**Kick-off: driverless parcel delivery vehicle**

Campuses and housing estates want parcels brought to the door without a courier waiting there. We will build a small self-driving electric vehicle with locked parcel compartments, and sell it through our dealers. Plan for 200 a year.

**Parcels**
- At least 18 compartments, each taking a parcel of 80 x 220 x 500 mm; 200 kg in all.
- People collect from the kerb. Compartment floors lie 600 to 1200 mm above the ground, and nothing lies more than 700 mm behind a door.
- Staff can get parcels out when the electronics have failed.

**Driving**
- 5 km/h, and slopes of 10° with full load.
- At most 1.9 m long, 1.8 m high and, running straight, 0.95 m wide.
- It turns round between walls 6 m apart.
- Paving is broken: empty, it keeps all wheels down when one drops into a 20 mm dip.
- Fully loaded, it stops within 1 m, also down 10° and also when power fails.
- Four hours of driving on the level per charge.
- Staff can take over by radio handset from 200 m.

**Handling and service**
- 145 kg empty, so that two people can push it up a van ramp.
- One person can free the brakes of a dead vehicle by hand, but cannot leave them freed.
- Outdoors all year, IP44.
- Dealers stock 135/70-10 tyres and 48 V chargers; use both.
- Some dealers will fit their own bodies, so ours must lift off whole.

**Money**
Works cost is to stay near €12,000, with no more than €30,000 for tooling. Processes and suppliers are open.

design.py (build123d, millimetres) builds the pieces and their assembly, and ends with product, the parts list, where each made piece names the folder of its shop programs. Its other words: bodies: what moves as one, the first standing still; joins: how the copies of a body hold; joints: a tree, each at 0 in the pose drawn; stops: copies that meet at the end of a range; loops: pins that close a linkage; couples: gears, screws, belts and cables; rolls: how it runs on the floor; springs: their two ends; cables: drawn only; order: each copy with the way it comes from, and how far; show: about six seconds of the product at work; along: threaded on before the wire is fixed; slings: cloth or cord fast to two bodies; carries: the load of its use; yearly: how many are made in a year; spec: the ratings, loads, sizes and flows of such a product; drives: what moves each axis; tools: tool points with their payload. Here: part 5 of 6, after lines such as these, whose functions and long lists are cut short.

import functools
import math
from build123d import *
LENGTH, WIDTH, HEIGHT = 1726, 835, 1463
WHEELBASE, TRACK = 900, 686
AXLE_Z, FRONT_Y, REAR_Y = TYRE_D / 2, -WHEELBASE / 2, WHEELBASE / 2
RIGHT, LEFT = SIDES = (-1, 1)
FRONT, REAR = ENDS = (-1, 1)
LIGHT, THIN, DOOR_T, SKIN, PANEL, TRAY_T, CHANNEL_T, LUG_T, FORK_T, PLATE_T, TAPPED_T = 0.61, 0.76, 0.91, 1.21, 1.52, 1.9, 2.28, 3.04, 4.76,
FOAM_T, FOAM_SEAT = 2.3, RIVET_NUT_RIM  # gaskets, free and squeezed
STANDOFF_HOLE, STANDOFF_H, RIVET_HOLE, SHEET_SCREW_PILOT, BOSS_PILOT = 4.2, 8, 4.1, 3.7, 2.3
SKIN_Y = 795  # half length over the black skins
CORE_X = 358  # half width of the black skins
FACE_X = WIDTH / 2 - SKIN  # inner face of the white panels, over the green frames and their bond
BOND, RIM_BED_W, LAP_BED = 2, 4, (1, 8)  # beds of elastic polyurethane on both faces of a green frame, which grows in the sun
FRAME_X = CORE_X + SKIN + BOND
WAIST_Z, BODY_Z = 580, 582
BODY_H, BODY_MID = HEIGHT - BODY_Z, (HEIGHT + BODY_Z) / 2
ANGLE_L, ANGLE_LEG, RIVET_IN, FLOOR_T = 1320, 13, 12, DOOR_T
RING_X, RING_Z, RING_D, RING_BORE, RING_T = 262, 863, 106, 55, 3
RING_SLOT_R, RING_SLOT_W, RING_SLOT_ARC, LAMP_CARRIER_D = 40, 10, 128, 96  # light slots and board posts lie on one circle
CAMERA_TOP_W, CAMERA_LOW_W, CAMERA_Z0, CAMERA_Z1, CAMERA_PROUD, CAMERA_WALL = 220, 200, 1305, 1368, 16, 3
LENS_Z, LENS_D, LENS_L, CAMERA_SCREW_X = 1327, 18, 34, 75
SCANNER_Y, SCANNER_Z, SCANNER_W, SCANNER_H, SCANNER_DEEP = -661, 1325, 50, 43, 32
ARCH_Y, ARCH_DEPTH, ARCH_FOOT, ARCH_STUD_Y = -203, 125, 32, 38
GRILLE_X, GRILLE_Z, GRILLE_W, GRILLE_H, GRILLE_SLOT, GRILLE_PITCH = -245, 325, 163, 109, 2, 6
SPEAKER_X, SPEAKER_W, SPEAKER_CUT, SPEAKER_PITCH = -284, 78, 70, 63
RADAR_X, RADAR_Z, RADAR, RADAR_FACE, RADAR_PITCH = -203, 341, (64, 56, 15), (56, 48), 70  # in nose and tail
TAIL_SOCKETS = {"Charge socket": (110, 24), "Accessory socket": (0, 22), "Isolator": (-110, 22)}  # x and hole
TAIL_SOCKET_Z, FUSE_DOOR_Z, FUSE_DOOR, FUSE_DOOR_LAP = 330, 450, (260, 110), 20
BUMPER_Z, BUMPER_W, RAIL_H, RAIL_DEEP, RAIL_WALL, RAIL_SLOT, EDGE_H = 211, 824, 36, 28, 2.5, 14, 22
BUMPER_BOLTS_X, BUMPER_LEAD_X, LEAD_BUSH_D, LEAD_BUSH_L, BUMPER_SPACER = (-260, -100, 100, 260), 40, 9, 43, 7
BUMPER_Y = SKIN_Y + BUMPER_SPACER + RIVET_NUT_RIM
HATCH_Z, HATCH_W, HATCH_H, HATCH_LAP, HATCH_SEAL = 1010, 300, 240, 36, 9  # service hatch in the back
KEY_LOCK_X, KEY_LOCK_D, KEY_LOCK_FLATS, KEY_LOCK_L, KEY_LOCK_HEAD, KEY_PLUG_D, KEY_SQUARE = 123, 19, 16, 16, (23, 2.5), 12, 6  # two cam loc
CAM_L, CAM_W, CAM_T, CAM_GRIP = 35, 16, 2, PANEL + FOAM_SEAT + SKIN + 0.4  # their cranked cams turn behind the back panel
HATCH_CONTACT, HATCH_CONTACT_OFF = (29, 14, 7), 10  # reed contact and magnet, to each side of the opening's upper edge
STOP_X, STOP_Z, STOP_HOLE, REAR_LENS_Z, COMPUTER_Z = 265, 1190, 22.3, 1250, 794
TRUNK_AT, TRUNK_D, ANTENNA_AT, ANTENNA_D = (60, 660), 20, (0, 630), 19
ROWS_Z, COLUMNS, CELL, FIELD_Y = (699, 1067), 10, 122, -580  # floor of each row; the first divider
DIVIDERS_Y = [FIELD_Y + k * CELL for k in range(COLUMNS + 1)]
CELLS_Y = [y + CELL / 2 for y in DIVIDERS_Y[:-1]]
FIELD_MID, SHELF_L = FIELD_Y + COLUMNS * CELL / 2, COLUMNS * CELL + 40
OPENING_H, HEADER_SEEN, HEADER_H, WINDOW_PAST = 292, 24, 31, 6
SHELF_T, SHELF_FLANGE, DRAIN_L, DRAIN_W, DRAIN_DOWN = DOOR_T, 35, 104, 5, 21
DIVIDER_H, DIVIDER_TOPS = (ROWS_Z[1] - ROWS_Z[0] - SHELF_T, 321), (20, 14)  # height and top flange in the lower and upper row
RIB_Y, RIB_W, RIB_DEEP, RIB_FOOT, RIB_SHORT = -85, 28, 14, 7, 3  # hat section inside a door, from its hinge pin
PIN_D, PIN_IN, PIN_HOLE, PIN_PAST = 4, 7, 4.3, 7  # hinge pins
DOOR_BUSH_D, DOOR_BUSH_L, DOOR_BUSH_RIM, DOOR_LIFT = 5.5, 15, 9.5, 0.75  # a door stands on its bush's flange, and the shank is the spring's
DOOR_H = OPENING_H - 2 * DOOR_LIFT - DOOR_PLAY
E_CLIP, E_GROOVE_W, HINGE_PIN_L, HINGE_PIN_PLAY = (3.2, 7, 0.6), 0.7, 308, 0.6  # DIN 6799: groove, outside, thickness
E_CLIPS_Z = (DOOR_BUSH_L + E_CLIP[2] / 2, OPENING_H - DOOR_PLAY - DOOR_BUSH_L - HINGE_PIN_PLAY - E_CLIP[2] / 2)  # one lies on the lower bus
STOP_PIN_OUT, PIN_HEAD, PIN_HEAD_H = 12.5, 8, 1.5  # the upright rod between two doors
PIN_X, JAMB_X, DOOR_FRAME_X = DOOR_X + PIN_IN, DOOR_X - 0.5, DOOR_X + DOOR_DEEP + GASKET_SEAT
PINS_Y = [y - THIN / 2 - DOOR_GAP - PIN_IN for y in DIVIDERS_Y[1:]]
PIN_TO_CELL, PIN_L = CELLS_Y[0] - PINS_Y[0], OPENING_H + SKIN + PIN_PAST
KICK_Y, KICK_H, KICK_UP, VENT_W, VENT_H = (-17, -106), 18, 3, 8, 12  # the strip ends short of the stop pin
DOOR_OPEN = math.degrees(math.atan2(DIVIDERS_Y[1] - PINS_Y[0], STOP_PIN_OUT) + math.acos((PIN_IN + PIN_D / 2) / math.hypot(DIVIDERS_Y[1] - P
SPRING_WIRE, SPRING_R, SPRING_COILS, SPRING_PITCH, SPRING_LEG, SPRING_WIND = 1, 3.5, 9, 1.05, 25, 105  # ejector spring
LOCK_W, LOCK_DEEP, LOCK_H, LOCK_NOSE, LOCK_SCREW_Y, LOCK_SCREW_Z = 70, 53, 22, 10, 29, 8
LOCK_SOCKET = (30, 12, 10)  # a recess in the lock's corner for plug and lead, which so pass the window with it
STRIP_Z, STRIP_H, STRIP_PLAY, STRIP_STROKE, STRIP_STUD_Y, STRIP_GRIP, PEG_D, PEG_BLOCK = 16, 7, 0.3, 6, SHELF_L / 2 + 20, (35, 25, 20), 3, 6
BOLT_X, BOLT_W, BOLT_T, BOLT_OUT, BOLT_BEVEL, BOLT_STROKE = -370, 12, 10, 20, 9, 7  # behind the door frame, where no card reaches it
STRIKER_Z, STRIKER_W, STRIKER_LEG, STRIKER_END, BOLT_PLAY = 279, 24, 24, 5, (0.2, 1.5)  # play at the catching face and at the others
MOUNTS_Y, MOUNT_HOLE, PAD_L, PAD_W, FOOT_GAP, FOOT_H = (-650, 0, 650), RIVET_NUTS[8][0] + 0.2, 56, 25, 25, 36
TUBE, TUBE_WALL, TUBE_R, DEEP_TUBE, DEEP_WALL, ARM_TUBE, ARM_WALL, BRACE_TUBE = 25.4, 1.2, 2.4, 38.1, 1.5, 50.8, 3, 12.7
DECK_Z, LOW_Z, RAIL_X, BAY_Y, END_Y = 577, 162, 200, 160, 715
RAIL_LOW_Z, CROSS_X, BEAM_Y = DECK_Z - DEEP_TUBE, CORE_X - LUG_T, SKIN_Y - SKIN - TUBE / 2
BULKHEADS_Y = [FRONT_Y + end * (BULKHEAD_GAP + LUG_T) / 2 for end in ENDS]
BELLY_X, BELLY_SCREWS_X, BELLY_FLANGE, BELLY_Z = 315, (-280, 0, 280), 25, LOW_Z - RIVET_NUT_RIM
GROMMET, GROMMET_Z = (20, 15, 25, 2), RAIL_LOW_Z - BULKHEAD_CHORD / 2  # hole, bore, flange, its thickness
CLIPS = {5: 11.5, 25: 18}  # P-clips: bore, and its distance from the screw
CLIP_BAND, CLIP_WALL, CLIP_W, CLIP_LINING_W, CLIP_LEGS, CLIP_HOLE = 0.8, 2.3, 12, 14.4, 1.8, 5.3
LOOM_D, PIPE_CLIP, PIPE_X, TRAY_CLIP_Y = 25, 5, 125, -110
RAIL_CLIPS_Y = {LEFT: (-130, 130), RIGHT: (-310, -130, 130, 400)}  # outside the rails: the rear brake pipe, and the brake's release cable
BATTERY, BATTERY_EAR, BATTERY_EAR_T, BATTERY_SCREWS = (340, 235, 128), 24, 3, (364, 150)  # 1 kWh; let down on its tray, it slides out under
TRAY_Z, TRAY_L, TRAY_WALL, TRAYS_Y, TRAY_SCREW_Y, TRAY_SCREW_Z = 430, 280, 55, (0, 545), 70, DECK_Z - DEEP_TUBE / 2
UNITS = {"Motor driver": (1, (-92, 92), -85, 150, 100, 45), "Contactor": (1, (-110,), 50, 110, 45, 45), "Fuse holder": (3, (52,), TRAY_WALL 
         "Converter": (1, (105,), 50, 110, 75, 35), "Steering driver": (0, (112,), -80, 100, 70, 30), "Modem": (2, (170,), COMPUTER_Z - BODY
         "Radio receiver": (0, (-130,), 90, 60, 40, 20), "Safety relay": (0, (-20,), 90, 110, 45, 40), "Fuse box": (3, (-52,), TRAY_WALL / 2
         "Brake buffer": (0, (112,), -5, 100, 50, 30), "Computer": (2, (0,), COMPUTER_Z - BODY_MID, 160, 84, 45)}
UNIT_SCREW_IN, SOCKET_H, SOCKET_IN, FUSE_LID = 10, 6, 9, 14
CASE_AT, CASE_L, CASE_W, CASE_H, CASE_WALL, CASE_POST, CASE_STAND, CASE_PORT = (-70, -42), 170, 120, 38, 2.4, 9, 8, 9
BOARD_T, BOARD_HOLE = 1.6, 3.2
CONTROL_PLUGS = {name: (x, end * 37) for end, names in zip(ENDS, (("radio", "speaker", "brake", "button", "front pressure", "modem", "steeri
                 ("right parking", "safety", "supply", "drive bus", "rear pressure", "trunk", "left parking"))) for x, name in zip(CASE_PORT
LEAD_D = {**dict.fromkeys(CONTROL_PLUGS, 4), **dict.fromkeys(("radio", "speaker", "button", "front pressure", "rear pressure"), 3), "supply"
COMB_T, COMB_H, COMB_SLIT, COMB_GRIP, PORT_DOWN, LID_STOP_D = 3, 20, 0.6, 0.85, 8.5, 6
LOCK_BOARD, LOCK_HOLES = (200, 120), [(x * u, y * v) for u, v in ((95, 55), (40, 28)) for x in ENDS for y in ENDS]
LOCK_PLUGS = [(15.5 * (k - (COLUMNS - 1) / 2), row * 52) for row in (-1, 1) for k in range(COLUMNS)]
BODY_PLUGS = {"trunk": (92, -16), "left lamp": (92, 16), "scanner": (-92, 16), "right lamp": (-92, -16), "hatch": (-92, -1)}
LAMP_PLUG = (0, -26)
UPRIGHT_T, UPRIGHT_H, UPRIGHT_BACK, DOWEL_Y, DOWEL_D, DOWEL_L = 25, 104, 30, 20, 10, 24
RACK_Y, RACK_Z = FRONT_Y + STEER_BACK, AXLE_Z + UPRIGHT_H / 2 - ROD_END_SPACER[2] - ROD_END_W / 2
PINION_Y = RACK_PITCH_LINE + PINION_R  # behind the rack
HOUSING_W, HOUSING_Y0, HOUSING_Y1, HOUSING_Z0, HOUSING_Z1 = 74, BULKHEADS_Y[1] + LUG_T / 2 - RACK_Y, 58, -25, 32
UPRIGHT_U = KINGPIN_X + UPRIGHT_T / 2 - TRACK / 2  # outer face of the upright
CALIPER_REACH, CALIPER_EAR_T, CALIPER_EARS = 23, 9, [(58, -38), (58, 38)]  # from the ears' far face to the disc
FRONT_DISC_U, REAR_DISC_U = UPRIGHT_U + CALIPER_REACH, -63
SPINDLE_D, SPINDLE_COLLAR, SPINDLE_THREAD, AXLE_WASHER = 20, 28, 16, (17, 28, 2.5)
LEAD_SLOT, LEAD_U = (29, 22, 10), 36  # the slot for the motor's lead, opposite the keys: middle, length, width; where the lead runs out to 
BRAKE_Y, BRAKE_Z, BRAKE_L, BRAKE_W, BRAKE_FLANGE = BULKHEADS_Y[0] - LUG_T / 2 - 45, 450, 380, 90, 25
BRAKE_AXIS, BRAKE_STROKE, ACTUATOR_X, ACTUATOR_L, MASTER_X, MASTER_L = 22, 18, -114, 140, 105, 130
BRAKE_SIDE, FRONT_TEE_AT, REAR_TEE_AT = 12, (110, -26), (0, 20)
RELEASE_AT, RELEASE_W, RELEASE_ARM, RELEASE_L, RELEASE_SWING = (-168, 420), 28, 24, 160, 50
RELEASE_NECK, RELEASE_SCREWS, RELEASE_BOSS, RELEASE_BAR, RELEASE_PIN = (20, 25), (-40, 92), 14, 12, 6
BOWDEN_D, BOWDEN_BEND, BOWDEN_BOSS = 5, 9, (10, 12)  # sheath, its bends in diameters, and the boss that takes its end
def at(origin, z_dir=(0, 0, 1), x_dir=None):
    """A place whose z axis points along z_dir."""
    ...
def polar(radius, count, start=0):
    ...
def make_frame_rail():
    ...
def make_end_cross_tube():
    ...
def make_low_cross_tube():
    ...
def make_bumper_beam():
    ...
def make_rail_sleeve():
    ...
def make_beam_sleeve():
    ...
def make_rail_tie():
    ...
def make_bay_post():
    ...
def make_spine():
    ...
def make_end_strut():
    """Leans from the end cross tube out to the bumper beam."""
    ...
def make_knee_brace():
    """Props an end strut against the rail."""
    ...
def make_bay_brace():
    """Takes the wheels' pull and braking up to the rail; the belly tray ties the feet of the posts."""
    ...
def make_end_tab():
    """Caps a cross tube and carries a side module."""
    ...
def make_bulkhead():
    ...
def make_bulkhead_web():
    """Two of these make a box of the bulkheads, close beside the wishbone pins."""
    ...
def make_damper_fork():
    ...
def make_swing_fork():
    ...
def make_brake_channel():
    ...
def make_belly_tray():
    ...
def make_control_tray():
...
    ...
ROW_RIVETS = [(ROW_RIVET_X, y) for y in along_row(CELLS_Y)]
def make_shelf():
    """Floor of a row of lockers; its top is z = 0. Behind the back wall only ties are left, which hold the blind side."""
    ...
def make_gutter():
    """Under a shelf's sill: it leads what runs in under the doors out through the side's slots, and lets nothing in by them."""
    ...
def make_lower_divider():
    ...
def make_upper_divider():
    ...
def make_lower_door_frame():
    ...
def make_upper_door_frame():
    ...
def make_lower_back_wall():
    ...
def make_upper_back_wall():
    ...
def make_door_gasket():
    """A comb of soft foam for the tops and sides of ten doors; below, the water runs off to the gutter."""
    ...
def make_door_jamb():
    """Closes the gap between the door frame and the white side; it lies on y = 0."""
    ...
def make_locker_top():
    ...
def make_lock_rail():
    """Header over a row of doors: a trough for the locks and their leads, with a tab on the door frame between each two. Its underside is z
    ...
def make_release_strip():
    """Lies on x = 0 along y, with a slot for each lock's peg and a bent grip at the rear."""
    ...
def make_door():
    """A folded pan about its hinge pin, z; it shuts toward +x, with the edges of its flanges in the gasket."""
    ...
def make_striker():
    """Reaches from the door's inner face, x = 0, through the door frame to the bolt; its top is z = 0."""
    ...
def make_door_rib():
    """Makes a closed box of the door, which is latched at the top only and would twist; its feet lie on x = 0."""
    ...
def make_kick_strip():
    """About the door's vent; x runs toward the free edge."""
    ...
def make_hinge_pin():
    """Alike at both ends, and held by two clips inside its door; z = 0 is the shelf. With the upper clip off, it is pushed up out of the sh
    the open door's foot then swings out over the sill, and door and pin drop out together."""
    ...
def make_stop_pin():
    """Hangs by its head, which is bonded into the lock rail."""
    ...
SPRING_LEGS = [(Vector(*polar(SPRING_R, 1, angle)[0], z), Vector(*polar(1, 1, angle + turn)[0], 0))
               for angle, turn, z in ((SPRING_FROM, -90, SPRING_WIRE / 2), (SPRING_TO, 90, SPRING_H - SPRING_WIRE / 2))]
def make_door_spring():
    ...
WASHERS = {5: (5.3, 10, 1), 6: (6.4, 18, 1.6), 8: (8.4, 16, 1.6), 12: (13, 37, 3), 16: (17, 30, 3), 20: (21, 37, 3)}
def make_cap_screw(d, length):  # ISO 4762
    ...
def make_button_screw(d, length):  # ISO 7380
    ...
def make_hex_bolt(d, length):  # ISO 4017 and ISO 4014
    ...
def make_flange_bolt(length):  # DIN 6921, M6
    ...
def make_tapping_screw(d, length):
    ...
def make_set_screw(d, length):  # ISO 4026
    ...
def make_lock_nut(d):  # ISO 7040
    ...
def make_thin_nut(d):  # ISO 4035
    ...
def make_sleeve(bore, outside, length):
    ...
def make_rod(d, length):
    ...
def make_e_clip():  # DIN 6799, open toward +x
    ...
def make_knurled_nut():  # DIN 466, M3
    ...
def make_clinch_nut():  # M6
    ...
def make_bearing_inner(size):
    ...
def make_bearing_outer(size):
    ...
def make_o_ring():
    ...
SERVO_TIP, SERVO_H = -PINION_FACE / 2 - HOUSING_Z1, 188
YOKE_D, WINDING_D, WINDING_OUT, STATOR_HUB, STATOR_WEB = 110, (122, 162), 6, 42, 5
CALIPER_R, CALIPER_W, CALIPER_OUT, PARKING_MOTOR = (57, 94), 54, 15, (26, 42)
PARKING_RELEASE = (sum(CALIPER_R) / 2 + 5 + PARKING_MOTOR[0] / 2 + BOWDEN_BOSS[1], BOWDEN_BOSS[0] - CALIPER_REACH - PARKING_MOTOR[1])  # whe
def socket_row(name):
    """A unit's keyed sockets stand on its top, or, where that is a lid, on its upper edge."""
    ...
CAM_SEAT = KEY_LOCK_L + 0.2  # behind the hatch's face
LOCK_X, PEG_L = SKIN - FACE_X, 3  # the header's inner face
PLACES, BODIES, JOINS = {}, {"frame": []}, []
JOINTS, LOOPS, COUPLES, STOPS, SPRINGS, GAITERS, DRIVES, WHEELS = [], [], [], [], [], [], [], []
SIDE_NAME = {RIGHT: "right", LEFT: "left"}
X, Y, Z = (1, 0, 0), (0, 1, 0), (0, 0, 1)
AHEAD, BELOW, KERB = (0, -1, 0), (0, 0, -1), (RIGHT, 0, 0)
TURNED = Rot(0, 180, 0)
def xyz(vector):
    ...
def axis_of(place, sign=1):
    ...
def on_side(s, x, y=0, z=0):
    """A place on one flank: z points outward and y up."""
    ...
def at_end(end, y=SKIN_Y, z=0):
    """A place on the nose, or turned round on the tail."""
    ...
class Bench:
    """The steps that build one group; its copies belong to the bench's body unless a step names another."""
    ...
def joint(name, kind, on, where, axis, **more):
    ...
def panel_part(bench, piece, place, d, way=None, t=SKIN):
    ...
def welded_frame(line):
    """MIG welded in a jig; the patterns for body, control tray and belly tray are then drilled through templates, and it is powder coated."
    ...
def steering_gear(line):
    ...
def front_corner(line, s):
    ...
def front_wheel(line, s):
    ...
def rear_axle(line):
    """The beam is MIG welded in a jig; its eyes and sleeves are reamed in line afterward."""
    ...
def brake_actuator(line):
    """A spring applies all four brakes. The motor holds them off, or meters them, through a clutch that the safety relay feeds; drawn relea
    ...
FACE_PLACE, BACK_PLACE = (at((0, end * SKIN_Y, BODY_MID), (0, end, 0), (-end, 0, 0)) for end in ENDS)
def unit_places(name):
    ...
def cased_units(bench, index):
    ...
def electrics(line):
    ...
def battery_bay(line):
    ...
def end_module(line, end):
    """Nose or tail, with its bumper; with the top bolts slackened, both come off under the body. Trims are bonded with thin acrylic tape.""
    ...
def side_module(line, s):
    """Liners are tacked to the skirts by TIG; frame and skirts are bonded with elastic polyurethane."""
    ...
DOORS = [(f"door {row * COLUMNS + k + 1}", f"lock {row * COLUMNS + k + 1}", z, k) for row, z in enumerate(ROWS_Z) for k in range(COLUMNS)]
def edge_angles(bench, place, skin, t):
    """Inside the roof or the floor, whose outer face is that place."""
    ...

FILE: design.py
def door_leaf(door, hinge):
    """A door is built on the bench, with bushes and spring; strip, rib and striker are spot welded. Gives the group, the pan and the striker."""
    leaf, inner_face = Bench(door, door), DOOR_T - PIN_IN
    pan, = leaf.fit("Door", hinge)
    leaf.fit("Kick strip", hinge * on_side(RIGHT, PIN_IN, PIN_TO_CELL, KICK_UP), weld=[pan])
    leaf.fit("Door rib", hinge * Pos(inner_face, RIB_Y, DOOR_H / 2), way=X, weld=[pan])
    striker, = leaf.fit("Striker", hinge * Pos(inner_face, PIN_TO_CELL, STRIKER_Z - DOOR_LIFT), way=X, weld=[pan])
    leaf.fit("Door bush", hinge * TURNED, hinge * Pos(0, 0, DOOR_H), travel=20, press=[pan])
    seat = hinge.position + (0, 0, DOOR_T)
    spring, = leaf.fit("Door spring", Pos(seat), way=((0, 0, DOOR_BUSH_L), (10, -10, 0), (50, 0, 0)), body="frame")
    fixed, moving = (xyz(seat + root + way * SPRING_LEG) for root, way in SPRING_LEGS)
    SPRINGS.append({"copy": spring, "from": ["frame", fixed], "to": [door, moving]})
    return leaf, pan, striker

def locker_row(row):
    """One row is spot welded, its feet and cross webs by TIG; it is coated while it is open at the top, and then gets its doors and locks. Gives the group, its shelf and its walls."""
    z, level = ROWS_Z[row], ("Lower", "Upper")[row]
    bench, middle, base = Bench(f"{level.lower()} row"), Pos(0, FIELD_MID, z), z + OPENING_H + SKIN
    shelf = bench.fit("Shelf", middle)
    bench.fit("Gutter", middle, way=BELOW, weld=shelf)
    bearers = []
    for s in () if row else SIDES:
        beam, outward = Bench(f"{SIDE_NAME[s]} bearer"), (s, 0, 0)
        bearer = beam.fit("Bearer", at((s * RAIL_X, 0, BODY_Z + FLOOR_T), Z, (-s, 0, 0)), weld=shelf)
        beam.fit("Body foot", *(at((s * RAIL_X, y, BODY_Z + FLOOR_T + SKIN), Z, (-s, 0, 0)) for y in MOUNTS_Y), way=outward, weld=bearer)
        bench.mount(beam, BELOW)
        bearers += bearer
    for y in () if row else MOUNTS_Y:
        out = FRONT if y < 0 else REAR  # it stands behind the feet's inner legs, and its flanges point inward
        place = at((0, y - out * (FOOT_GAP + LUG_T - SKIN) / 2, z - SHELF_T), Z, (out, 0, 0))
        bench.fit("Cross web", place, way=BELOW, travel=130, weld=bearers)
    frame = bench.fit(f"{level} door frame", middle, weld=shelf)
    rail = bench.fit("Lock rail", middle * Pos(0, 0, OPENING_H), way=KERB, weld=frame)
    for end in ENDS:
        bench.fit("Door jamb", at((0, FIELD_MID + end * (COLUMNS * CELL + THIN) / 2, z + OPENING_H / 2), (0, 0, end)), way=(0, end, 0), weld=frame)
    walls = bench.fit(f"{level} divider", *(Pos(0, y, z) for y in DIVIDERS_Y), way=((10, 0, 0), (0, 0, 400)), weld=shelf)
    walls += bench.fit(f"{level} back wall", middle, way=((10, 0, 0), (0, 0, 400)), weld=shelf)
    bench.fit("Door gasket", on_side(RIGHT, -DOOR_FRAME_X, FIELD_MID, z), glue=frame)
    release, stud = f"{level.lower()} release", at((-FACE_X, FIELD_MID + STRIP_STUD_Y, base + STRIP_Z), X)
    bench.fit("Stud M3x10", stud, way=KERB, press=rail)
    strip = bench.fit("Release strip", Pos(LOCK_X, FIELD_MID, base + STRIP_Z), way=((12, 0, 0), (0, 0, 80)), body=release)
    # A lock goes in from its own locker, plugged to a lead that lies loose in the rail; the shut door holds it captive even without its screws.
    doors = DOORS[row * COLUMNS:(row + 1) * COLUMNS]
    locks = [bench.unit(("Lock case", Pos(LOCK_X, y, base), None), ("Lock bolt", Pos(BOLT_X, y, base), lock), ("Lock peg", Pos(LOCK_X, y, base), release), way=((60, 0, 0), (0, 0, 120)))[:2]
             for (_, lock, *_), y in zip(doors, CELLS_Y)]
    nut = bench.fit("Knurled nut M3", stud * Pos(0, 0, SKIN + PANEL))
    joint(release, "slide", "frame", (LOCK_X + PANEL / 2, FIELD_MID, base + STRIP_Z), Y, range=[0, STRIP_STROKE], holds_by=nut + strip)
    bench.fit("Button screw M4x10, thread lock", *(on_side(RIGHT, FACE_X, y + end * LOCK_SCREW_Y, base + LOCK_SCREW_Z) for y in CELLS_Y for end in ENDS))
    catches = []
    for (door, *_, k), (_, bolt) in zip(doors, locks):
        leaf, *catch = door_leaf(door, Pos(PIN_X, PINS_Y[k], z + DOOR_LIFT))
        bench.mount(leaf, KERB, 70)
        bench.steps[-1]["aside"] = {bolt: [0, 0, BOLT_STROKE]}  # the striker lifts the bolt by its bevel
        catches.append(catch)
    bench.fit("Hinge pin", *(Pos(PIN_X, y, z) for y in PINS_Y), travel=PIN_L + 80)
    for level, way in zip(E_CLIPS_Z, (1, -1)):
        bench.fit("E-clip 3.2", *(at((PIN_X, y, z + level - E_CLIP[2] / 2), Z, Y) for y in PINS_Y), way=((0, -20, 0), (0, 0, way * 40), (120, 0, 0), (0, 0, 340)))
    pins = bench.fit("Stop pin", *(Pos(PIN_X - STOP_PIN_OUT, y, base) for y in DIVIDERS_Y[1:]), travel=PIN_L + 80, glue=rail)
    for (door, lock, _, k), (case, bolt), (pan, striker), pin in zip(doors, locks, catches, pins):
        joint(lock, "slide", "frame", (BOLT_X, CELLS_Y[k], base), Z, range=[0, BOLT_STROKE])
        joint(door, "hinge", "frame", (PIN_X, PINS_Y[k], z), BELOW, range=[0, round(DOOR_OPEN, 1)], after={lock: BOLT_STROKE}, holds_by=[bolt, striker])
        STOPS.append({"joint": door, "at": round(DOOR_OPEN, 1), "between": [pan, pin]})
        DRIVES.append({"joint": lock, "by": [case, bolt], "rated": 60, "peak": 90, "speed": 25})
    return bench, shelf, walls


def lockers():
    """The upper row is bonded to every wall of the lower with polyurethane, and riveted behind the back wall; floor and top are bonded on."""
    stack, pan = Bench("lockers"), Bench("floor")
    lower, _, lower_walls = locker_row(0)
    stack.mount(lower, Z)
    underside = at((0, 0, BODY_Z), BELOW, (-1, 0, 0))
    floor = pan.fit("Floor", underside, glue=["Bearer-1", "Bearer-2"])
    edge_angles(pan, underside, floor, FLOOR_T)
    panel_part(pan, "Trunk connector", at((*TRUNK_AT, BODY_Z), BELOW), TRUNK_D, t=FLOOR_T)
    stack.mount(pan, BELOW, 200)
    mounts = [(s * RAIL_X, y) for s in SIDES for y in MOUNTS_Y]
    for number, (x, y) in enumerate(mounts, 1):
        stack.fit("Rivet nut M8", at((x, y, BODY_Z), BELOW), crimp=[f"Body foot-{number}"])
    stack.fit("Body pad", *(Pos(x, y, DECK_Z) for x, y in mounts), way=BELOW, glue=floor)
    upper, shelf, upper_walls = locker_row(1)
    JOINS.extend([*shelf, wall, "glue"] for wall in lower_walls)
    stack.mount(upper, Z, 100)
    stack.fit("Row rivet", *(Pos(x, FIELD_MID + y, ROWS_Z[1]) for x, y in ROW_RIVETS), travel=340, stake=lower_walls[-1:])
    stack.fit("Locker top", Pos(DOOR_FRAME_X, FIELD_MID, ROWS_Z[1] + DIVIDER_H[1]), glue=upper_walls)
    return stack


def on_standoffs(bench, board, outside, holes, panel, facing):
    """A board behind a panel whose outer face is the place outside; its parts face out (1) or in (-1)."""
    inward = outside * TURNED
    bench.fit("Standoff M3x8", *(inward * Pos(x, y) for x, y in holes), way=axis_of(outside), press=panel)
    bench.fit(board, outside * Pos(0, 0, -STANDOFF_H - BOARD_T) if facing > 0 else inward * Pos(0, 0, STANDOFF_H), way=axis_of(inward))
    bench.fit("Button screw M3x6, thread lock", *(inward * Pos(x, y, STANDOFF_H + BOARD_T) for x, y in holes))


HATCH_PLACE = BACK_PLACE * Pos(0, HATCH_Z - BODY_MID, FOAM_SEAT)
CONTACT_PLACE = HATCH_PLACE * Pos(0, HATCH_H / 2 - HATCH_CONTACT_OFF) * TURNED
REAR_CAMERA_PLACE = BACK_PLACE * Pos(0, REAR_LENS_Z - BODY_MID, -CAMERA_PROUD)


def service_hatch(back):
    """The screws squeeze its gasket; only the key frees it, and its contact reports that it is off."""
    hatch, outside = Bench("hatch"), HATCH_PLACE * Pos(0, 0, PANEL)
    plate = hatch.fit("Hatch", HATCH_PLACE)
    on_standoffs(hatch, "Lock board", outside, LOCK_HOLES, plate, -1)
    hatch.fit("Hatch contact", CONTACT_PLACE, glue=plate)
    back.mount(hatch, Y)
    back.fit("Button screw M6x20, thread lock", *(outside * Pos(x, y) for x, y in HATCH_SCREWS))
    for s, turn in zip(SIDES, (0, 180)):
        place, name = outside * Rot(0, 0, turn) * Pos(KEY_LOCK_X, 0), f"{SIDE_NAME[s]} hatch key"
        parts = back.unit(("Key lock", place, None), ("Key plug", place, name), way=Y)
        back.fit("Panel nut M19", place * TURNED * Pos(0, 0, PANEL))
        back.fit("Key cam", place, way=AHEAD, body=name)
        back.fit("Button screw M4x10, thread lock", place * TURNED * Pos(0, 0, CAM_SEAT + CAM_T), body=name)
        joint(name, "hinge", "frame", (place * Pos(0, 0, -KEY_LOCK_L / 2)).position, Y, range=[0, 90], holds_by=parts)
        STOPS.extend({"joint": name, "at": angle, "between": parts[::-1]} for angle in (0, 90))


def locker_body():
    # The seams between roof, cheeks and end panels are sealed with polyurethane, which is not drawn
    body = Bench("locker body")
    body.mount(lockers(), Z)
    cheeks = body.fit("Body cheek", *(on_side(s, CORE_X, 0, BODY_MID) for s in SIDES), travel=80)

    face = Bench("face")
    panel = face.fit("Face panel", FACE_PLACE)
    for s in SIDES:
        lamp, eye = Bench(f"{SIDE_NAME[s]} lamp"), FACE_PLACE * Pos(s * RING_X, RING_Z - BODY_MID)
        carrier = lamp.fit("Lamp carrier", eye)
        on_standoffs(lamp, "Lamp board", eye, polar(RING_SLOT_R, 2), carrier, 1)
        lamp.fit("Lamp ring", eye, glue=carrier + panel)
        face.mount(lamp, AHEAD)
    body.mount(face, AHEAD)
    back = Bench("back")
    panel, opening = back.fit("Back panel", BACK_PLACE), HATCH_PLACE * Pos(0, 0, -FOAM_SEAT)
    back.fit("Rivet nut M6", *(opening * Pos(x, y) for x, y in HATCH_SCREWS), crimp=panel)
    back.fit("Hatch gasket", opening, glue=panel)
    back.fit("Hatch magnet", opening * Pos(0, HATCH_H / 2 + HATCH_CONTACT_OFF, -SKIN) * TURNED, glue=panel)
    service_hatch(back)
    for s in SIDES:
        panel_part(back, "Emergency stop button", BACK_PLACE * Pos(s * STOP_X, STOP_Z - BODY_MID), int(STOP_HOLE))
    cased_units(back, 2)
    back.fit("Camera", REAR_CAMERA_PLACE, glue=panel)
    body.mount(back, Y, 80)

    top, pod = Bench("roof"), at((0, -SKIN_Y, LENS_Z), AHEAD)
    roof = top.fit("Roof", Pos(0, 0, HEIGHT))
    edge_angles(top, Pos(0, 0, HEIGHT), roof, SKIN)
    arch, place = Bench("arch"), at((0, ARCH_Y, HEIGHT), AHEAD)  # TIG welded and dressed
    sides, under_roof = [place * Pos(0, 0, end * (ARCH_DEPTH - PANEL) / 2) for end in ENDS], [at((x, ARCH_Y + y, HEIGHT - SKIN), BELOW) for x, y in ARCH_STUDS]
    soffit = arch.fit("Arch soffit", place)
    arch.fit("Stud M5x12", *(spot * Pos(0, 0, -SKIN - PANEL) for spot in under_roof), way=Z, travel=20, press=soffit)
    first = arch.fit("Arch face", sides[0], way=Y, weld=soffit)
    arch.fit("Arch face", sides[1], weld=soffit + arch.fit("Arch top", place, travel=ARCH_DEPTH, weld=first))
    top.mount(arch, Z)
    top.fit("Washer M5", *under_roof)
    top.fit("Lock nut M5", *(spot * Pos(0, 0, WASHERS[5][2]) for spot in under_roof))
    panel_part(top, "Antenna", Pos(*ANTENNA_AT, HEIGHT), ANTENNA_D)
    housing = top.fit("Camera pod", pod)
    top.fit("Tapping screw 2.9x9.5", *(pod * Pos(s * CAMERA_SCREW_X, 0, -SKIN) * TURNED for s in SIDES))
    top.fit("Camera", pod, glue=housing)
    body.mount(top, Z, 180)
    for s, cheek in zip(SIDES, cheeks):
        body.fit("Blind rivet", *(on_side(s, CORE_X + SKIN, y, BODY_MID + z) for y, z in CHEEK_RIVETS), travel=70, stake=[cheek])  # set by its mandrel

    laps = []
    for s, cheek in zip(SIDES, cheeks):
        beds = [body.lay(piece, on_side(s, CORE_X + SKIN, 0, BODY_MID), "poured", glue=[cheek])[0] for piece in ("Outer rim bed", "Inner rim bed")]
        frame = body.fit("Body frame trim", on_side(s, FRAME_X, 0, BODY_MID), travel=80, glue=beds)
        laps.append(body.lay("Side bed", on_side(s, FACE_X - BOND, 0, BODY_MID), "poured", glue=frame))
    body.fit("Door surround", on_side(RIGHT, FACE_X, 0, BODY_MID), glue=laps[0] + ["Shelf-1", "Shelf-2"])
    pillar = Bench("pillar")
    panel = pillar.fit("Scanner pillar", on_side(RIGHT, FACE_X, 0, BODY_MID), glue=laps[0])
    pillar.fit("Code scanner", on_side(RIGHT, FACE_X, SCANNER_Y, SCANNER_Z), way=X, glue=panel)
    body.mount(pillar, KERB)
    body.fit("Blind side", on_side(LEFT, FACE_X, 0, BODY_MID), glue=laps[1] + ["Shelf-1", "Shelf-2"])
    return body


LINE = Bench("carrier")
welded_frame(LINE)
steering_gear(LINE)
for flank in SIDES:
    front_corner(LINE, flank)
rear_axle(LINE)
brake_actuator(LINE)
electrics(LINE)
for flank in SIDES:
    side_module(LINE, flank)
for tip in ENDS:
    end_module(LINE, tip)
LINE.mount(locker_body(), Z, 100)
for fastener, drop in (("Washer M8", 0), ("Bolt M8x65, thread lock", WASHERS[8][2])):
    LINE.fit(fastener, *(at((s * RAIL_X, y, RAIL_LOW_Z - drop), BELOW) for s in SIDES for y in MOUNTS_Y), travel=420)
battery_bay(LINE)
for flank in SIDES:
    front_wheel(LINE, flank)


# ================================================================ cables and brake lines

RED, DARK, ORANGE, GREY, LINE_STEEL = "red rubber", "black rubber", "orange rubber", "grey rubber", "steel"
UNDER_TRAY, REAR_TEE_Z, PORT_Z = TRAY_Z - 25, TRAY_Z - 13, TRAY_Z + SKIN + CASE_H - PORT_DOWN


def cable(d, finish, *spots, bend=3.3):
    """A run through corners, each bent to so many diameters; a corner is (x, y, z), or (x, y, z, body) where it moves."""
    points, bodies = [Vector(*tuple(spot)[:3]) for spot in spots], [(*spot, "frame")[3] for spot in spots]
    ways = [(b - a).normalized() for a, b in zip(points, points[1:])]
    through = [[bodies[0], xyz(points[0]), xyz(ways[0])]]
    for k in range(1, len(points) - 1):
        reach = max(bend * d * math.tan(math.radians(ways[k - 1].get_angle(ways[k])) / 2), d)
        through += [[bodies[k], xyz(points[k] + ways[j] * sign * reach), xyz(ways[j])] for j, sign in ((k - 1, -1), (k, 1))]
    return {"d": d, "finish": finish, "through": through + [[bodies[-1], xyz(points[-1]), xyz(ways[-1])]]}


def socket(name, offset, level, copy=0):
    """From a socket of a cased unit straight up to that level; on the back panel, forward to that y."""
    x, y, z = (unit_places(name)[copy] * socket_row(name) * Pos(offset, 0, SOCKET_H)).position
    return [(x, y, z), (x, level, z) if UNITS[name][0] == 2 else (x, y, level)]


def port(name, level):
    """From a plug of the control board out through its notch, and up to that level."""
    x, y = CONTROL_PLUGS[name]
    end, (x0, y0), reach = math.copysign(1, y), CASE_AT, 8 + 4 * LEAD_D[name]
    return [(x0 + x, y0 + y, TRAY_Z + SKIN + CASE_WALL + CASE_STAND + BOARD_T + 6),
            *((x0 + x, y0 + end * (CASE_W / 2 + out), z) for out, z in ((-12, PORT_Z), (reach, PORT_Z), (reach, level)))]


def radar_lead(end, up):
    """From a radar's inboard side on toward the middle."""
    return [(end * (-RADAR_X - RADAR[0] / 2 - run), end * (SKIN_Y - SKIN - RADAR[2] / 2), RADAR_Z + up) for run in (0, 28)]


def battery_pole(x, level):
    return [(x, BATTERY[1] / 2 - 25, BELLY_Z + BATTERY[2] + 14), (x, BATTERY[1] / 2 - 25, level)]


def behind(place, deep, run, x=0):
    """From the back of a panel part straight on."""
    return [tuple((place * Pos(x, 0, -depth)).position) for depth in (deep, deep + run)]


def tail_socket(name, deep, run, x=0):
    return behind(at((TAIL_SOCKETS[name][0], SKIN_Y, TAIL_SOCKET_Z), Y), deep, run, x)


def release_neck(way, run):
    """From one of the four ways in the brake release's neck straight on."""
    x, z = polar(BOWDEN_D, 4, 180)[way]
    return behind(at((RELEASE_AT[0] + x, SKIN_Y, RELEASE_AT[1] + z), Y), RELEASE_NECK[1], run)


def back(run):
    return run[::-1]


def loom(bore, z, ends_y, leads):
    """Where each lead (name: diameter) enters and leaves a round way along y; the first lies in the middle, the others round the wall."""
    first, *others = leads
    spots, girth, done = {first: (0, 0)}, sum(leads[name] for name in others), 0
    for name in others:
        spots[name], = polar((bore - leads[name]) / 2 - 0.2, 1, 360 * (done + leads[name] / 2) / girth)
        done += leads[name]
    return {name: [(x, y, z + up) for y in ends_y] for name, (x, up) in spots.items()}


# Both looms run toward the front: through the clip under the rear rail tie, and through the bulkheads' grommets.
LOOM_Z = DECK_Z - TUBE - CLIP_WALL - LOOM_D / 2
REAR_LOOM = loom(LOOM_D, LOOM_Z, (BAY_Y + 25, BAY_Y - 25), {"trunk": 7, "12 V": 6, "enable": 3, "modem": 4, "stop": 4, "radar": 4, "coil": 4, "antenna": 3, "drive bus": 4,
                                                             "right parking": 4, "release": 3, "rear pressure": 3, "edge": 3, "left parking": 4, "steering": 6})
FRONT_LOOM = loom(GROMMET[1], GROMMET_Z, (BULKHEADS_Y[1] + 30, BRAKE_Y + BRAKE_SIDE), {"12 V": 6, "front pressure": 3, "edge": 3, "enable": 3, "button": 3, "speaker": 3, "brake": 4,
                                                                                       "clutch": 3, "radar": 4})
ACTUATOR_Y = BRAKE_Y + BRAKE_SIDE


def power_cables():
    return [
        cable(7, RED, *battery_pole(-60, 370), (-60, 380, 370), (-72, 380, 556), *back(socket("Fuse holder", -20, 556))),
        cable(7, RED, *socket("Fuse holder", 20, 520), (-105, 724, 520), *back(tail_socket("Isolator", 45, 26, 5))),
        cable(7, RED, *tail_socket("Isolator", 45, 45, -5), (-148, 705, 535), *back(socket("Contactor", -38, 535))),
        cable(7, DARK, *battery_pole(60, 370), (60, 380, 370), (-110, 380, 544), *back(socket("Contactor", -26, 544))),
        cable(7, DARK, *socket("Contactor", -13, 535), *back(socket("Fuse box", -31, 535))),
        cable(7, RED, *socket("Contactor", 0, 522), *back(socket("Fuse box", -22, 522))),
        cable(6, RED, *socket("Contactor", 38, 512), *back(socket("Fuse box", -12, 512))),
        cable(8, ORANGE, *socket("Fuse box", -2, 518), *back(socket("Motor driver", -15, 518))),
        cable(8, ORANGE, *socket("Fuse box", 9, 520), *back(socket("Motor driver", -40, 520, 1))),
        cable(6, ORANGE, *socket("Fuse box", 22, 530), (80, 600, 530), *REAR_LOOM["steering"], *back(socket("Steering driver", -30, 535))),
        cable(6, ORANGE, *socket("Fuse box", 31, 510), *back(socket("Converter", -30, 510))),
        cable(7, ORANGE, *tail_socket("Charge socket", 26, 50), (5, 200, 390), *back(battery_pole(5, 390))),
        cable(5, DARK, *tail_socket("Accessory socket", 30, 50), (115, 705, 380), (115, 705, 520), *back(socket("Converter", -10, 520))),
        cable(6, DARK, *socket("Converter", 10, 525), *REAR_LOOM["12 V"], *back(socket("Brake buffer", -10, 545))),
        cable(LEAD_D["supply"], DARK, *socket("Brake buffer", -30, 520), *back(port("supply", 520))),
        cable(4, DARK, *socket("Brake buffer", 8, 505), *back(socket("Safety relay", 40, 505))),
        cable(6, DARK, *socket("Brake buffer", 25, 525), (60, -200, 525), *FRONT_LOOM["12 V"], (ACTUATOR_X + 39, ACTUATOR_Y, BRAKE_Z + 3 * BRAKE_AXIS - 4)),
    ]


def signal_cables():
    trunk = lambda x, level: [(TRUNK_AT[0] + x, TRUNK_AT[1], BODY_Z - 14), (TRUNK_AT[0] + x, TRUNK_AT[1], level)]
    edge = lambda end: [(-end * BUMPER_LEAD_X, end * y, BUMPER_Z) for y in (BUMPER_Y + RAIL_DEEP - RAIL_WALL - 3, 735)] + [(-end * BUMPER_LEAD_X, end * 705, UNDER_TRAY)]
    actuator = lambda x, y: [(ACTUATOR_X + x, ACTUATOR_Y - out, BRAKE_Z + BRAKE_AXIS) for out in (20, y)]
    button = lambda x: behind(at_end(FRONT) * BUTTON_PLACE, 32, 70, x)
    servo, sensor = (0, RACK_Y + PINION_Y + 28, RACK_Z + HOUSING_Z1 + SERVO_H - 25), (0, RACK_Y + PINION_Y + 16, RACK_Z + HOUSING_Z0 - 9)
    front_tee, rear_tee = (FRONT_TEE_AT[0], BRAKE_Y + FRONT_TEE_AT[1]), (REAR_TEE_AT[0], TRAYS_Y[1] + REAR_TEE_AT[1])
    return [
        cable(7, ORANGE, *socket("Steering driver", 10, 510), (0, -220, 510), (0, -250, servo[2]), servo),
        cable(3, GREY, *socket("Steering driver", 30, 495), (100, -190, 495), (0, -250, sensor[2]), sensor),
        cable(LEAD_D["steering"], GREY, *port("steering", 500), *back(socket("Steering driver", -10, 500))),
        cable(LEAD_D["radio"], GREY, *port("radio", 490), *back(socket("Radio receiver", 0, 490))),
        cable(LEAD_D["safety"], GREY, *port("safety", 500), *back(socket("Safety relay", -40, 500))),
        cable(4, GREY, *socket("Contactor", 25, 545), *REAR_LOOM["coil"], *back(socket("Safety relay", -30, 535))),
        cable(3, GREY, *socket("Safety relay", 30, 515), *FRONT_LOOM["clutch"], (-20, -590, 505), *back(actuator(45, 50))),
        cable(3, GREY, *edge(FRONT), (15, -620, GROMMET_Z), *back(FRONT_LOOM["edge"]), *back(socket("Safety relay", 10, 510))),
        cable(3, GREY, *edge(REAR), (-BUMPER_LEAD_X, 330, UNDER_TRAY), *REAR_LOOM["edge"], *back(socket("Safety relay", 0, 525))),
        cable(4, GREY, *radar_lead(FRONT, 10), (-60, -700, 400), (0, -640, 510), *back(FRONT_LOOM["radar"]), *back(socket("Safety relay", 20, 520))),
        cable(4, GREY, *radar_lead(REAR, -10), (140, 700, UNDER_TRAY - 10), (30, 350, UNDER_TRAY), *REAR_LOOM["radar"], *back(socket("Safety relay", -20, 540))),
        cable(4, GREY, *radar_lead(FRONT, -10), (-140, -720, 340), *back(actuator(-20, 85))),
        cable(4, GREY, *radar_lead(REAR, 10), (150, 720, 505), *back(socket("Motor driver", 30, 505, 1))),
        cable(LEAD_D["drive bus"], GREY, *socket("Motor driver", 20, 525), *REAR_LOOM["drive bus"], *back(port("drive bus", 510))),
        cable(4, GREY, *socket("Motor driver", 50, 500), *back(socket("Motor driver", -55, 500, 1))),
        cable(4, GREY, *socket("Motor driver", -20, 506, 1), (72, 385, 506), (20, 380, 385), (-5, 200, 400), *back(battery_pole(-5, 400))),
        cable(LEAD_D["brake"], GREY, *port("brake", 512), *FRONT_LOOM["brake"], (-10, -600, 515), *back(actuator(10, 65))),
        cable(LEAD_D["button"], GREY, *port("button", 505), *FRONT_LOOM["button"], (-4, -670, 486), *back(button(-4))),
        cable(3, GREY, *socket("Converter", 30, 530), *REAR_LOOM["enable"], *FRONT_LOOM["enable"], (4, -670, 486), *back(button(4))),
        cable(LEAD_D["speaker"], GREY, *port("speaker", 518), *FRONT_LOOM["speaker"], (-25, -660, 510), (-100, -700, 300),
              *back(behind(at((SPEAKER_X, SKIN - SKIN_Y, GRILLE_Z), AHEAD), 32, 37))),
        cable(LEAD_D["front pressure"], GREY, *port("front pressure", 522), *FRONT_LOOM["front pressure"], (25, front_tee[1], 535), (*front_tee, 535), (*front_tee, BRAKE_Z + 56)),
        cable(LEAD_D["rear pressure"], GREY, (*rear_tee, TRAY_Z - 56), (*rear_tee, 350), (-20, 340, 390), *REAR_LOOM["rear pressure"], *back(port("rear pressure", 515))),
        cable(LEAD_D["trunk"], DARK, *trunk(-6, 533), *REAR_LOOM["trunk"], *back(port("trunk", 533))),
        cable(4, GREY, *trunk(2, 545), *REAR_LOOM["stop"], *back(socket("Safety relay", -10, 545))),
        cable(LEAD_D["modem"], DARK, *trunk(6, 540), *REAR_LOOM["modem"], *back(port("modem", 540))),
        cable(3, DARK, *trunk(10, 548), *REAR_LOOM["antenna"], *back(socket("Radio receiver", 12, 530))),
        cable(3, GREY, *release_neck(3, 20), (-130, 700, UNDER_TRAY), (-50, 330, UNDER_TRAY), *REAR_LOOM["release"], *back(socket("Safety relay", -35, 528))),
    ]


def wheel_runs(s):
    """Motor lead, parking motor lead and brake hoses of one side, each with a loop for the wheel's travel."""
    beam, knuckle, axle_x = "rear beam", f"{SIDE_NAME[s]} knuckle", lambda u: s * (TRACK / 2 + u)
    lead_x, boss_y, tee_y = axle_x(LEAD_U), sum(CALIPER_R) / 2 + 5, TRAYS_Y[1] + REAR_TEE_AT[1]
    parking, front_tee = port(f"{SIDE_NAME[s]} parking", 505), (FRONT_TEE_AT[0] + 9 * s, BRAKE_Y + FRONT_TEE_AT[1])
    return [
        cable(8, ORANGE, *socket("Motor driver", s * 50, 516, SIDES.index(s)), (s * 120, 365, 516), (s * 115, 330, 370), (s * 110, REAR_Y, 300, beam), (s * 110, REAR_Y, AXLE_Z, beam),
              (lead_x, REAR_Y, AXLE_Z, beam), (lead_x, REAR_Y - YOKE_D / 2, AXLE_Z, beam)),
        cable(LEAD_D[f"{SIDE_NAME[s]} parking"], DARK, *parking, *back(REAR_LOOM[f"{SIDE_NAME[s]} parking"]), (s * 95, 290, 390), (s * 95, 490, 370), (s * 140, REAR_Y + boss_y, AXLE_Z, beam),
              (axle_x(REAR_DISC_U - CALIPER_REACH - 42), REAR_Y + boss_y, AXLE_Z, beam)),
        cable(6, DARK, (s * 17, tee_y, REAR_TEE_Z), (s * 90, tee_y, REAR_TEE_Z), (s * 200, tee_y + 20, 380), (axle_x(-76), REAR_Y + 75, 300, beam),
              (axle_x(-70), REAR_Y + 75, AXLE_Z + CALIPER_W / 2, beam)),
        cable(6, DARK, (front_tee[0], front_tee[1] - 10, 463), (front_tee[0], front_tee[1] - 50, 463), (s * 130, -650, 390), (s * 140, -600, 280), (s * 215, FRONT_Y - boss_y, AXLE_Z, knuckle),
              (axle_x(UPRIGHT_U - 12), FRONT_Y - boss_y, AXLE_Z, knuckle)),
    ]


def rail_run(s, beyond):
    """Along the outside of a rail, through its clips, from front to rear."""
    x, z, clips = s * (RAIL_X + TUBE / 2 + CLIP_WALL + PIPE_CLIP / 2), TRAY_SCREW_Z - CLIPS[PIPE_CLIP], RAIL_CLIPS_Y[s]
    return [(x, clips[0] - beyond, z), (x, clips[-1] + beyond, z)]

def release_cables():
    """From the lever on the tail to the brake actuator and to both parking motors."""
    bowden, beam = functools.partial(cable, BOWDEN_D, DARK, bend=BOWDEN_BEND), "rear beam"
    z, x, y = BRAKE_Z + BRAKE_AXIS, TRACK / 2 + REAR_DISC_U + PARKING_RELEASE[1], REAR_Y + PARKING_RELEASE[0]
    caliper = lambda s: [(s * x, y + run, AXLE_Z, beam) for run in (60, 0)]
    return [bowden(*release_neck(0, 50), (-240, 600, RELEASE_AT[1]), *back(rail_run(RIGHT, 40)), (-255, -440, 530), (-255, ACTUATOR_Y, z),
                   (ACTUATOR_X - ACTUATOR_L / 2 - BOWDEN_BOSS[1], ACTUATOR_Y, z)),
            bowden(*release_neck(1, 60), (-170, 700, 270), *caliper(RIGHT)),
            bowden(*release_neck(2, 75), (-110, 680, 290), (130, 700, 250), *caliper(LEFT))]


def brake_lines():
    """The front and the rear circuit, each from its own chamber of the master cylinder."""
    y, z, tee_y, end_x = ACTUATOR_Y, BRAKE_Z + BRAKE_AXIS, BRAKE_Y + FRONT_TEE_AT[1], MASTER_X + MASTER_L / 2
    clipped, rail = TRAY_Z - CLIP_WALL - PIPE_CLIP / 2, rail_run(LEFT, 70)
    rail_x = rail[0][0]
    return [cable(4.75, LINE_STEEL, (end_x, y, z), (end_x + 25, y, z), (end_x + 25, tee_y, 463), (FRONT_TEE_AT[0] + 17, tee_y, 463)),
            cable(4.75, LINE_STEEL, (PIPE_X, y + 14, z), (PIPE_X, -320, z), (rail_x, -250, 500), *rail, (rail_x, 250, 500), (130, 290, clipped),
                  (0, 350, clipped), (0, 480, clipped), (0, 520, REAR_TEE_Z), (0, TRAYS_Y[1] + REAR_TEE_AT[1] - 10, REAR_TEE_Z))]


LOCK_BOARD_PLACE = HATCH_PLACE * Pos(0, 0, PANEL - STANDOFF_H) * TURNED


def body_cables():
    plug = lambda spot, run: [tuple((LOCK_BOARD_PLACE * Pos(*spot, BOARD_T + z)).position) for z in (6, run)]
    trunk = lambda x, y: [(TRUNK_AT[0] + x, TRUNK_AT[1] + y, z) for z in (BODY_Z + 22, 655)]
    stop = lambda s, x: behind(BACK_PLACE * Pos(-s * STOP_X, STOP_Z - BODY_MID), 47, 30, x)
    computer = functools.partial(socket, "Computer")
    feed = lambda k: [(ANTENNA_AT[0], ANTENNA_AT[1] + 3.5 * (k - 1.5), z) for z in (HEIGHT - 16, attic)]
    attic, cellar, runs = HEIGHT - 45, BODY_Z + 45, []
    for (_, _, z, k), spot in zip(DOORS, LOCK_PLUGS):
        x, y, base = LOCK_X + 3.5 + 3.2 * k, CELLS_Y[k] + (LOCK_W - LOCK_SOCKET[1]) / 2, z + OPENING_H + SKIN  # side by side in the lock rail, over the locks
        low, high, turn = base + LOCK_H - LOCK_SOCKET[2] / 2, base + LOCK_H + 3, LOCK_X + 11
        runs.append(cable(3, GREY, *plug(spot, 28 + 3.5 * k), (x, 706 - 3.3 * k, high), (x, y + 52, high), (turn, y + 24, low), (turn, y, low), (LOCK_X + LOCK_SOCKET[0], y, low)))
    for s in SIDES:
        lamp = [(s * RING_X + LAMP_PLUG[0], STANDOFF_H + BOARD_T + y - SKIN_Y, RING_Z + LAMP_PLUG[1]) for y in (6, 40)]
        runs.append(cable(3, GREY, *plug(BODY_PLUGS[f"{SIDE_NAME[s]} lamp"], 90 + 5 * s), (s * RING_X, 715, 720), (s * RING_X, 660, cellar), (s * RING_X, -660, cellar), (s * RING_X, -720, 720), *back(lamp)))
    return runs + [
        cable(7, DARK, *trunk(-4, 3), (70, 720, 680), *back(plug(BODY_PLUGS["trunk"], 70))),
        cable(4, GREY, *trunk(5, 3), (150, 712, 690), (STOP_X + 15, 712, 760), *back(stop(LEFT, 4))),
        cable(4, GREY, *stop(LEFT, -4), *back(stop(RIGHT, 4))),
        cable(3, DARK, *trunk(4, -5), (130, 675, 680), (130, 675, attic), *back(feed(3))),
        *(cable(3, DARK, *run, (*run[1][:2], attic), *back(feed(k))) for k, run in enumerate(socket("Modem", x, 690) for x in (30, 18, 6))),
        cable(5, DARK, *computer(55, 715), *back(socket("Modem", -28, 715))),
        cable(4, DARK, *trunk(1, 6), (158, 725, 690), *back(socket("Modem", -12, 725))),
        cable(3, GREY, *plug(BODY_PLUGS["hatch"], 24), *back(behind(CONTACT_PLACE * TURNED, HATCH_CONTACT[2], 22))),
        cable(6, DARK, *trunk(-3, -5), (20, 690, 680), *back(computer(20, 690))),
        cable(4, DARK, *computer(-20, 680), (-20, 680, attic - 10), (0, -660, attic - 10), *back(behind(at((0, -SKIN_Y, LENS_Z), AHEAD), LENS_L - CAMERA_PROUD, 50))),
        cable(4, DARK, *computer(-50, 700), (-50, 700, REAR_LENS_Z - 60), *back(behind(REAR_CAMERA_PLACE, LENS_L - CAMERA_PROUD, 55))),
        cable(3, GREY, *plug(BODY_PLUGS["scanner"], 90), (-300, 685, attic), (-300, SCANNER_Y, attic), *back(behind(on_side(RIGHT, FACE_X, SCANNER_Y, SCANNER_Z), SCANNER_DEEP, 70))),
    ]


def copies(name, piece):
    return [place * piece for place in PLACES[name]]


if __name__ == "__main__":
    assembly = Compound(children=[
        *copies("Frame rail", make_frame_rail()),  # Frame rail
        *copies("Rail tie", make_rail_tie()),  # Rail tie
        *copies("End cross tube", make_end_cross_tube()),  # End cross tube
        *copies("End strut", make_end_strut()),  # End strut
        *copies("Bumper beam", make_bumper_beam()),  # Bumper beam
        *copies("End tab", make_end_tab()),  # End tab
        *copies("Rail sleeve", make_rail_sleeve()),  # Rail sleeve
        *copies("Beam sleeve", make_beam_sleeve()),  # Beam sleeve
        *copies("Bay post", make_bay_post()),  # Bay post
        *copies("Low cross tube", make_low_cross_tube()),  # Low cross tube
        *copies("Bulkhead", make_bulkhead()),  # Bulkhead
        *copies("Spine", make_spine()),  # Spine
        *copies("Brake channel", make_brake_channel()),  # Brake channel
        *copies("Damper fork", make_damper_fork()),  # Damper fork
        *copies("Swing fork", make_swing_fork()),  # Swing fork
        *copies("Rack housing", make_rack_housing()),  # Rack housing
        *copies("Rack", make_rack()),  # Rack
        *copies("Pinion", make_pinion()),  # Pinion
        *copies("Wishbone", make_wishbone()),  # Wishbone
        *copies("Pivot pin", make_pivot_pin()),  # Pivot pin
        *copies("Upright", make_upright()),  # Upright
        *copies("Spindle", make_spindle()),  # Spindle
        *copies("Steering arm", make_steering_arm()),  # Steering arm
        *copies("Front hub", make_front_hub()),  # Front hub
        *copies("Hub spacer", make_hub_spacer()),  # Hub spacer
        *copies("Ball spacer", make_ball_spacer()),  # Ball spacer
        *copies("Swing beam", make_swing_beam()),  # Swing beam
        *copies("Swing arm", make_swing_arm()),  # Swing arm
        *copies("Swing eye", make_swing_eye()),  # Swing eye
        *copies("Axle sleeve", make_axle_sleeve()),  # Axle sleeve
        *copies("Caliper plate", make_caliper_plate()),  # Caliper plate
        *copies("Damper lug", make_damper_lug()),  # Damper lug
        *copies("Swing sleeve", make_swing_sleeve()),  # Swing sleeve
        *copies("Motor shaft", make_motor_shaft()),  # Motor shaft
        *copies("Inner cover", make_inner_cover()),  # Inner cover
        *copies("Outer cover", make_outer_cover()),  # Outer cover
        *copies("Seal sleeve", make_seal_sleeve()),  # Seal sleeve
        *copies("Control tray", make_control_tray()),  # Control tray
        *copies("Power tray", make_power_tray()),  # Power tray
        *copies("Belly tray", make_belly_tray()),  # Belly tray
        *copies("Control case", make_control_case()),  # Control case
        *copies("Front cable seal", make_front_cable_seal()),  # Front cable seal
        *copies("Rear cable seal", make_rear_cable_seal()),  # Rear cable seal
        *copies("Control lid", make_control_lid()),  # Control lid
        *copies("Control board", make_control_board()),  # Control board
        *copies("Lock board", make_lock_board()),  # Lock board
        *copies("Lamp board", make_lamp_board()),  # Lamp board
        *copies("Nose", make_nose()),  # Nose
        *copies("Tail", make_tail()),  # Tail
        *copies("Speaker grille", make_speaker_grille()),  # Speaker grille
        *copies("Nose stripe", make_nose_stripe()),  # Nose stripe
        *copies("Nose fascia", make_nose_fascia()),  # Nose fascia
        *copies("Bumper rail", make_bumper_rail()),  # Bumper rail
        *copies("Chassis cheek", make_chassis_cheek()),  # Chassis cheek
        *copies("Chassis frame trim", make_chassis_frame_trim()),  # Chassis frame trim
        *copies("Skirt A", make_skirt_a()),  # Skirt A
        *copies("Skirt B", make_skirt_b()),  # Skirt B
        *copies("Arch liner", make_arch_liner()),  # Arch liner
        *copies("Shelf", make_shelf()),  # Shelf
        *copies("Bearer", make_bearer()),  # Bearer
        *copies("Floor", make_floor()),  # Floor
        *copies("Edge angle", make_edge_angle()),  # Edge angle
        *copies("Lower divider", make_lower_divider()),  # Lower divider
        *copies("Upper divider", make_upper_divider()),  # Upper divider
        *copies("Lock rail", make_lock_rail()),  # Lock rail
        *copies("Locker top", make_locker_top()),  # Locker top
        *copies("Door jamb", make_door_jamb()),  # Door jamb
        *copies("Body pad", make_body_pad()),  # Body pad
        *copies("Door", make_door()),  # Door
        *copies("Kick strip", make_kick_strip()),  # Kick strip
        *copies("Door spring", make_door_spring()),  # Door spring
        *copies("Hinge pin", make_hinge_pin()),  # Hinge pin
        *copies("Body cheek", make_body_cheek()),  # Body cheek
        *copies("Body frame trim", make_body_frame_trim()),  # Body frame trim
        *copies("Face panel", make_face_panel()),  # Face panel
        *copies("Back panel", make_back_panel()),  # Back panel
        *copies("Hatch", make_hatch()),  # Hatch
        *copies("Roof", make_roof()),  # Roof
        *copies("Lamp ring", make_lamp_ring()),  # Lamp ring
        *copies("Camera pod", make_camera_pod()),  # Camera pod
        *copies("Door surround", make_door_surround()),  # Door surround
        *copies("Scanner pillar", make_scanner_pillar()),  # Scanner pillar
        *copies("Blind side", make_blind_side()),  # Blind side
        *copies("Arch face", make_arch_face()),  # Arch face
        *copies("Arch soffit", make_arch_soffit()),  # Arch soffit
        *copies("Arch top", make_arch_top()),  # Arch top
        *copies("Knee brace", make_knee_brace()),  # Knee brace
        *copies("Bay brace", make_bay_brace()),  # Bay brace
        *copies("Bulkhead web", make_bulkhead_web()),  # Bulkhead web
        *copies("Lid gasket", make_lid_gasket()),  # Lid gasket
        *copies("Hatch gasket", make_hatch_gasket()),  # Hatch gasket
        *copies("Body foot", make_body_foot()),  # Body foot
        *copies("Door rib", make_door_rib()),  # Door rib
        *copies("Stop pin", make_stop_pin()),  # Stop pin
        *copies("Gaiter seat", make_gaiter_seat()),  # Gaiter seat
        *copies("Fuse door", make_fuse_door()),  # Fuse door
        *copies("Lamp carrier", make_lamp_carrier()),  # Lamp carrier
        *copies("Gutter", make_gutter()),  # Gutter
        *copies("Lower door frame", make_lower_door_frame()),  # Lower door frame
        *copies("Upper door frame", make_upper_door_frame()),  # Upper door frame
        *copies("Lower back wall", make_lower_back_wall()),  # Lower back wall
        *copies("Upper back wall", make_upper_back_wall()),  # Upper back wall
        *copies("Door gasket", make_door_gasket()),  # Door gasket
        *copies("Striker", make_striker()),  # Striker
        *copies("Clamp bush", make_clamp_bush()),  # Clamp bush
        *copies("Cross web", make_cross_web()),  # Cross web
        *copies("Release strip", make_release_strip()),  # Release strip
        *copies("Screw M4x20, thread lock", make_cap_screw(4, 20)),  # Screw M4x20, thread lock
        *copies("Screw M5x16, thread lock", make_cap_screw(5, 16)),  # Screw M5x16, thread lock
        *copies("Screw M5x90, thread lock", make_cap_screw(5, 90)),  # Screw M5x90, thread lock
        *copies("Screw M6x12, thread lock", make_cap_screw(6, 12)),  # Screw M6x12, thread lock
        *copies("Screw M8x20, thread lock", make_cap_screw(8, 20)),  # Screw M8x20, thread lock
        *copies("Screw M8x25, thread lock", make_cap_screw(8, 25)),  # Screw M8x25, thread lock
        *copies("Screw M8x35, thread lock", make_cap_screw(8, 35)),  # Screw M8x35, thread lock
        *copies("Screw M10x40", make_cap_screw(10, 40)),  # Screw M10x40
        *copies("Screw M12x50, thread lock", make_cap_screw(12, 50)),  # Screw M12x50, thread lock
        *copies("Screw M12x65, thread lock", make_cap_screw(12, 65)),  # Screw M12x65, thread lock
        *copies("Button screw M3x6, thread lock", make_button_screw(3, 6)),  # Button screw M3x6, thread lock
        *copies("Button screw M4x10, thread lock", make_button_screw(4, 10)),  # Button screw M4x10, thread lock
        *copies("Button screw M6x10, thread lock", make_button_screw(6, 10)),  # Button screw M6x10, thread lock
        *copies("Button screw M6x16, thread lock", make_button_screw(6, 16)),  # Button screw M6x16, thread lock
        *copies("Button screw M6x20, thread lock", make_button_screw(6, 20)),  # Button screw M6x20, thread lock
        *copies("Button screw M6x50, thread lock", make_button_screw(6, 50)),  # Button screw M6x50, thread lock
        *copies("Bolt M8x45", make_hex_bolt(8, 45)),  # Bolt M8x45
        *copies("Bolt M8x60", make_hex_bolt(8, 60)),  # Bolt M8x60
        *copies("Bolt M8x65", make_hex_bolt(8, 65)),  # Bolt M8x65
        *copies("Bolt M8x65, thread lock", make_hex_bolt(8, 65)),  # Bolt M8x65, thread lock
        *copies("Flange bolt M6x20", make_flange_bolt(20)),  # Flange bolt M6x20
        *copies("Tapping screw 2.9x9.5", make_tapping_screw(2.9, 9.5)),  # Tapping screw 2.9x9.5
        *copies("Tapping screw 4.8x13", make_tapping_screw(4.8, 13)),  # Tapping screw 4.8x13
        *copies("Set screw M5x6, thread lock", make_set_screw(5, 6)),  # Set screw M5x6, thread lock
        *copies("Lock nut M3", make_lock_nut(3)),  # Lock nut M3
        *copies("Lock nut M4", make_lock_nut(4)),  # Lock nut M4
        *copies("Lock nut M5", make_lock_nut(5)),  # Lock nut M5
        *copies("Lock nut M8", make_lock_nut(8)),  # Lock nut M8
        *copies("Lock nut M10", make_lock_nut(10)),  # Lock nut M10
        *copies("Lock nut M16", make_lock_nut(16)),  # Lock nut M16
        *copies("Jam nut M10", make_thin_nut(10)),  # Jam nut M10
        *copies("Lock nut M20", make_lock_nut(20)),  # Lock nut M20
        *copies("Washer M16", make_sleeve(*WASHERS[16])),  # Washer M16
        *copies("Washer M20", make_sleeve(*WASHERS[20])),  # Washer M20
        *copies("Washer M5", make_sleeve(*WASHERS[5])),  # Washer M5
        *copies("Large washer M6", make_sleeve(*WASHERS[6])),  # Large washer M6
        *copies("Washer M8", make_sleeve(*WASHERS[8])),  # Washer M8
        *copies("Clinch nut M6", make_clinch_nut()),  # Clinch nut M6
        *copies("Knurled nut M3", make_knurled_nut()),  # Knurled nut M3
        *copies("E-clip 3.2", make_e_clip()),  # E-clip 3.2
        *copies("Standoff M3x8", make_sleeve(3, STANDOFF_HOLE, STANDOFF_H)),  # Standoff M3x8
        *copies("Stud M3x10", make_rod(3, 10)),  # Stud M3x10
        *copies("Stud M5x12", make_rod(5, 12)),  # Stud M5x12
        *copies("Dowel 4x14", make_rod(4, 14)),  # Dowel 4x14
        *copies("Dowel 10x24", make_rod(DOWEL_D, DOWEL_L)),  # Dowel 10x24
        *copies("Sensor magnet", make_rod(6, 3)),  # Sensor magnet
        *copies("Cover O-ring", make_o_ring()),  # Cover O-ring
        *copies("Bearing 6204 inner ring", make_bearing_inner(6204)),  # Bearing 6204 inner ring
        *copies("Bearing 6204 outer ring", make_bearing_outer(6204)),  # Bearing 6204 outer ring
        *copies("Bearing 6205 inner ring", make_bearing_inner(6205)),  # Bearing 6205 inner ring
        *copies("Bearing 6205 outer ring", make_bearing_outer(6205)),  # Bearing 6205 outer ring
        *copies("Bearing 6805 inner ring", make_bearing_inner(6805)),  # Bearing 6805 inner ring
        *copies("Bearing 6805 outer ring", make_bearing_outer(6805)),  # Bearing 6805 outer ring
        *copies("Axle washer", make_sleeve(*AXLE_WASHER)),  # Axle washer
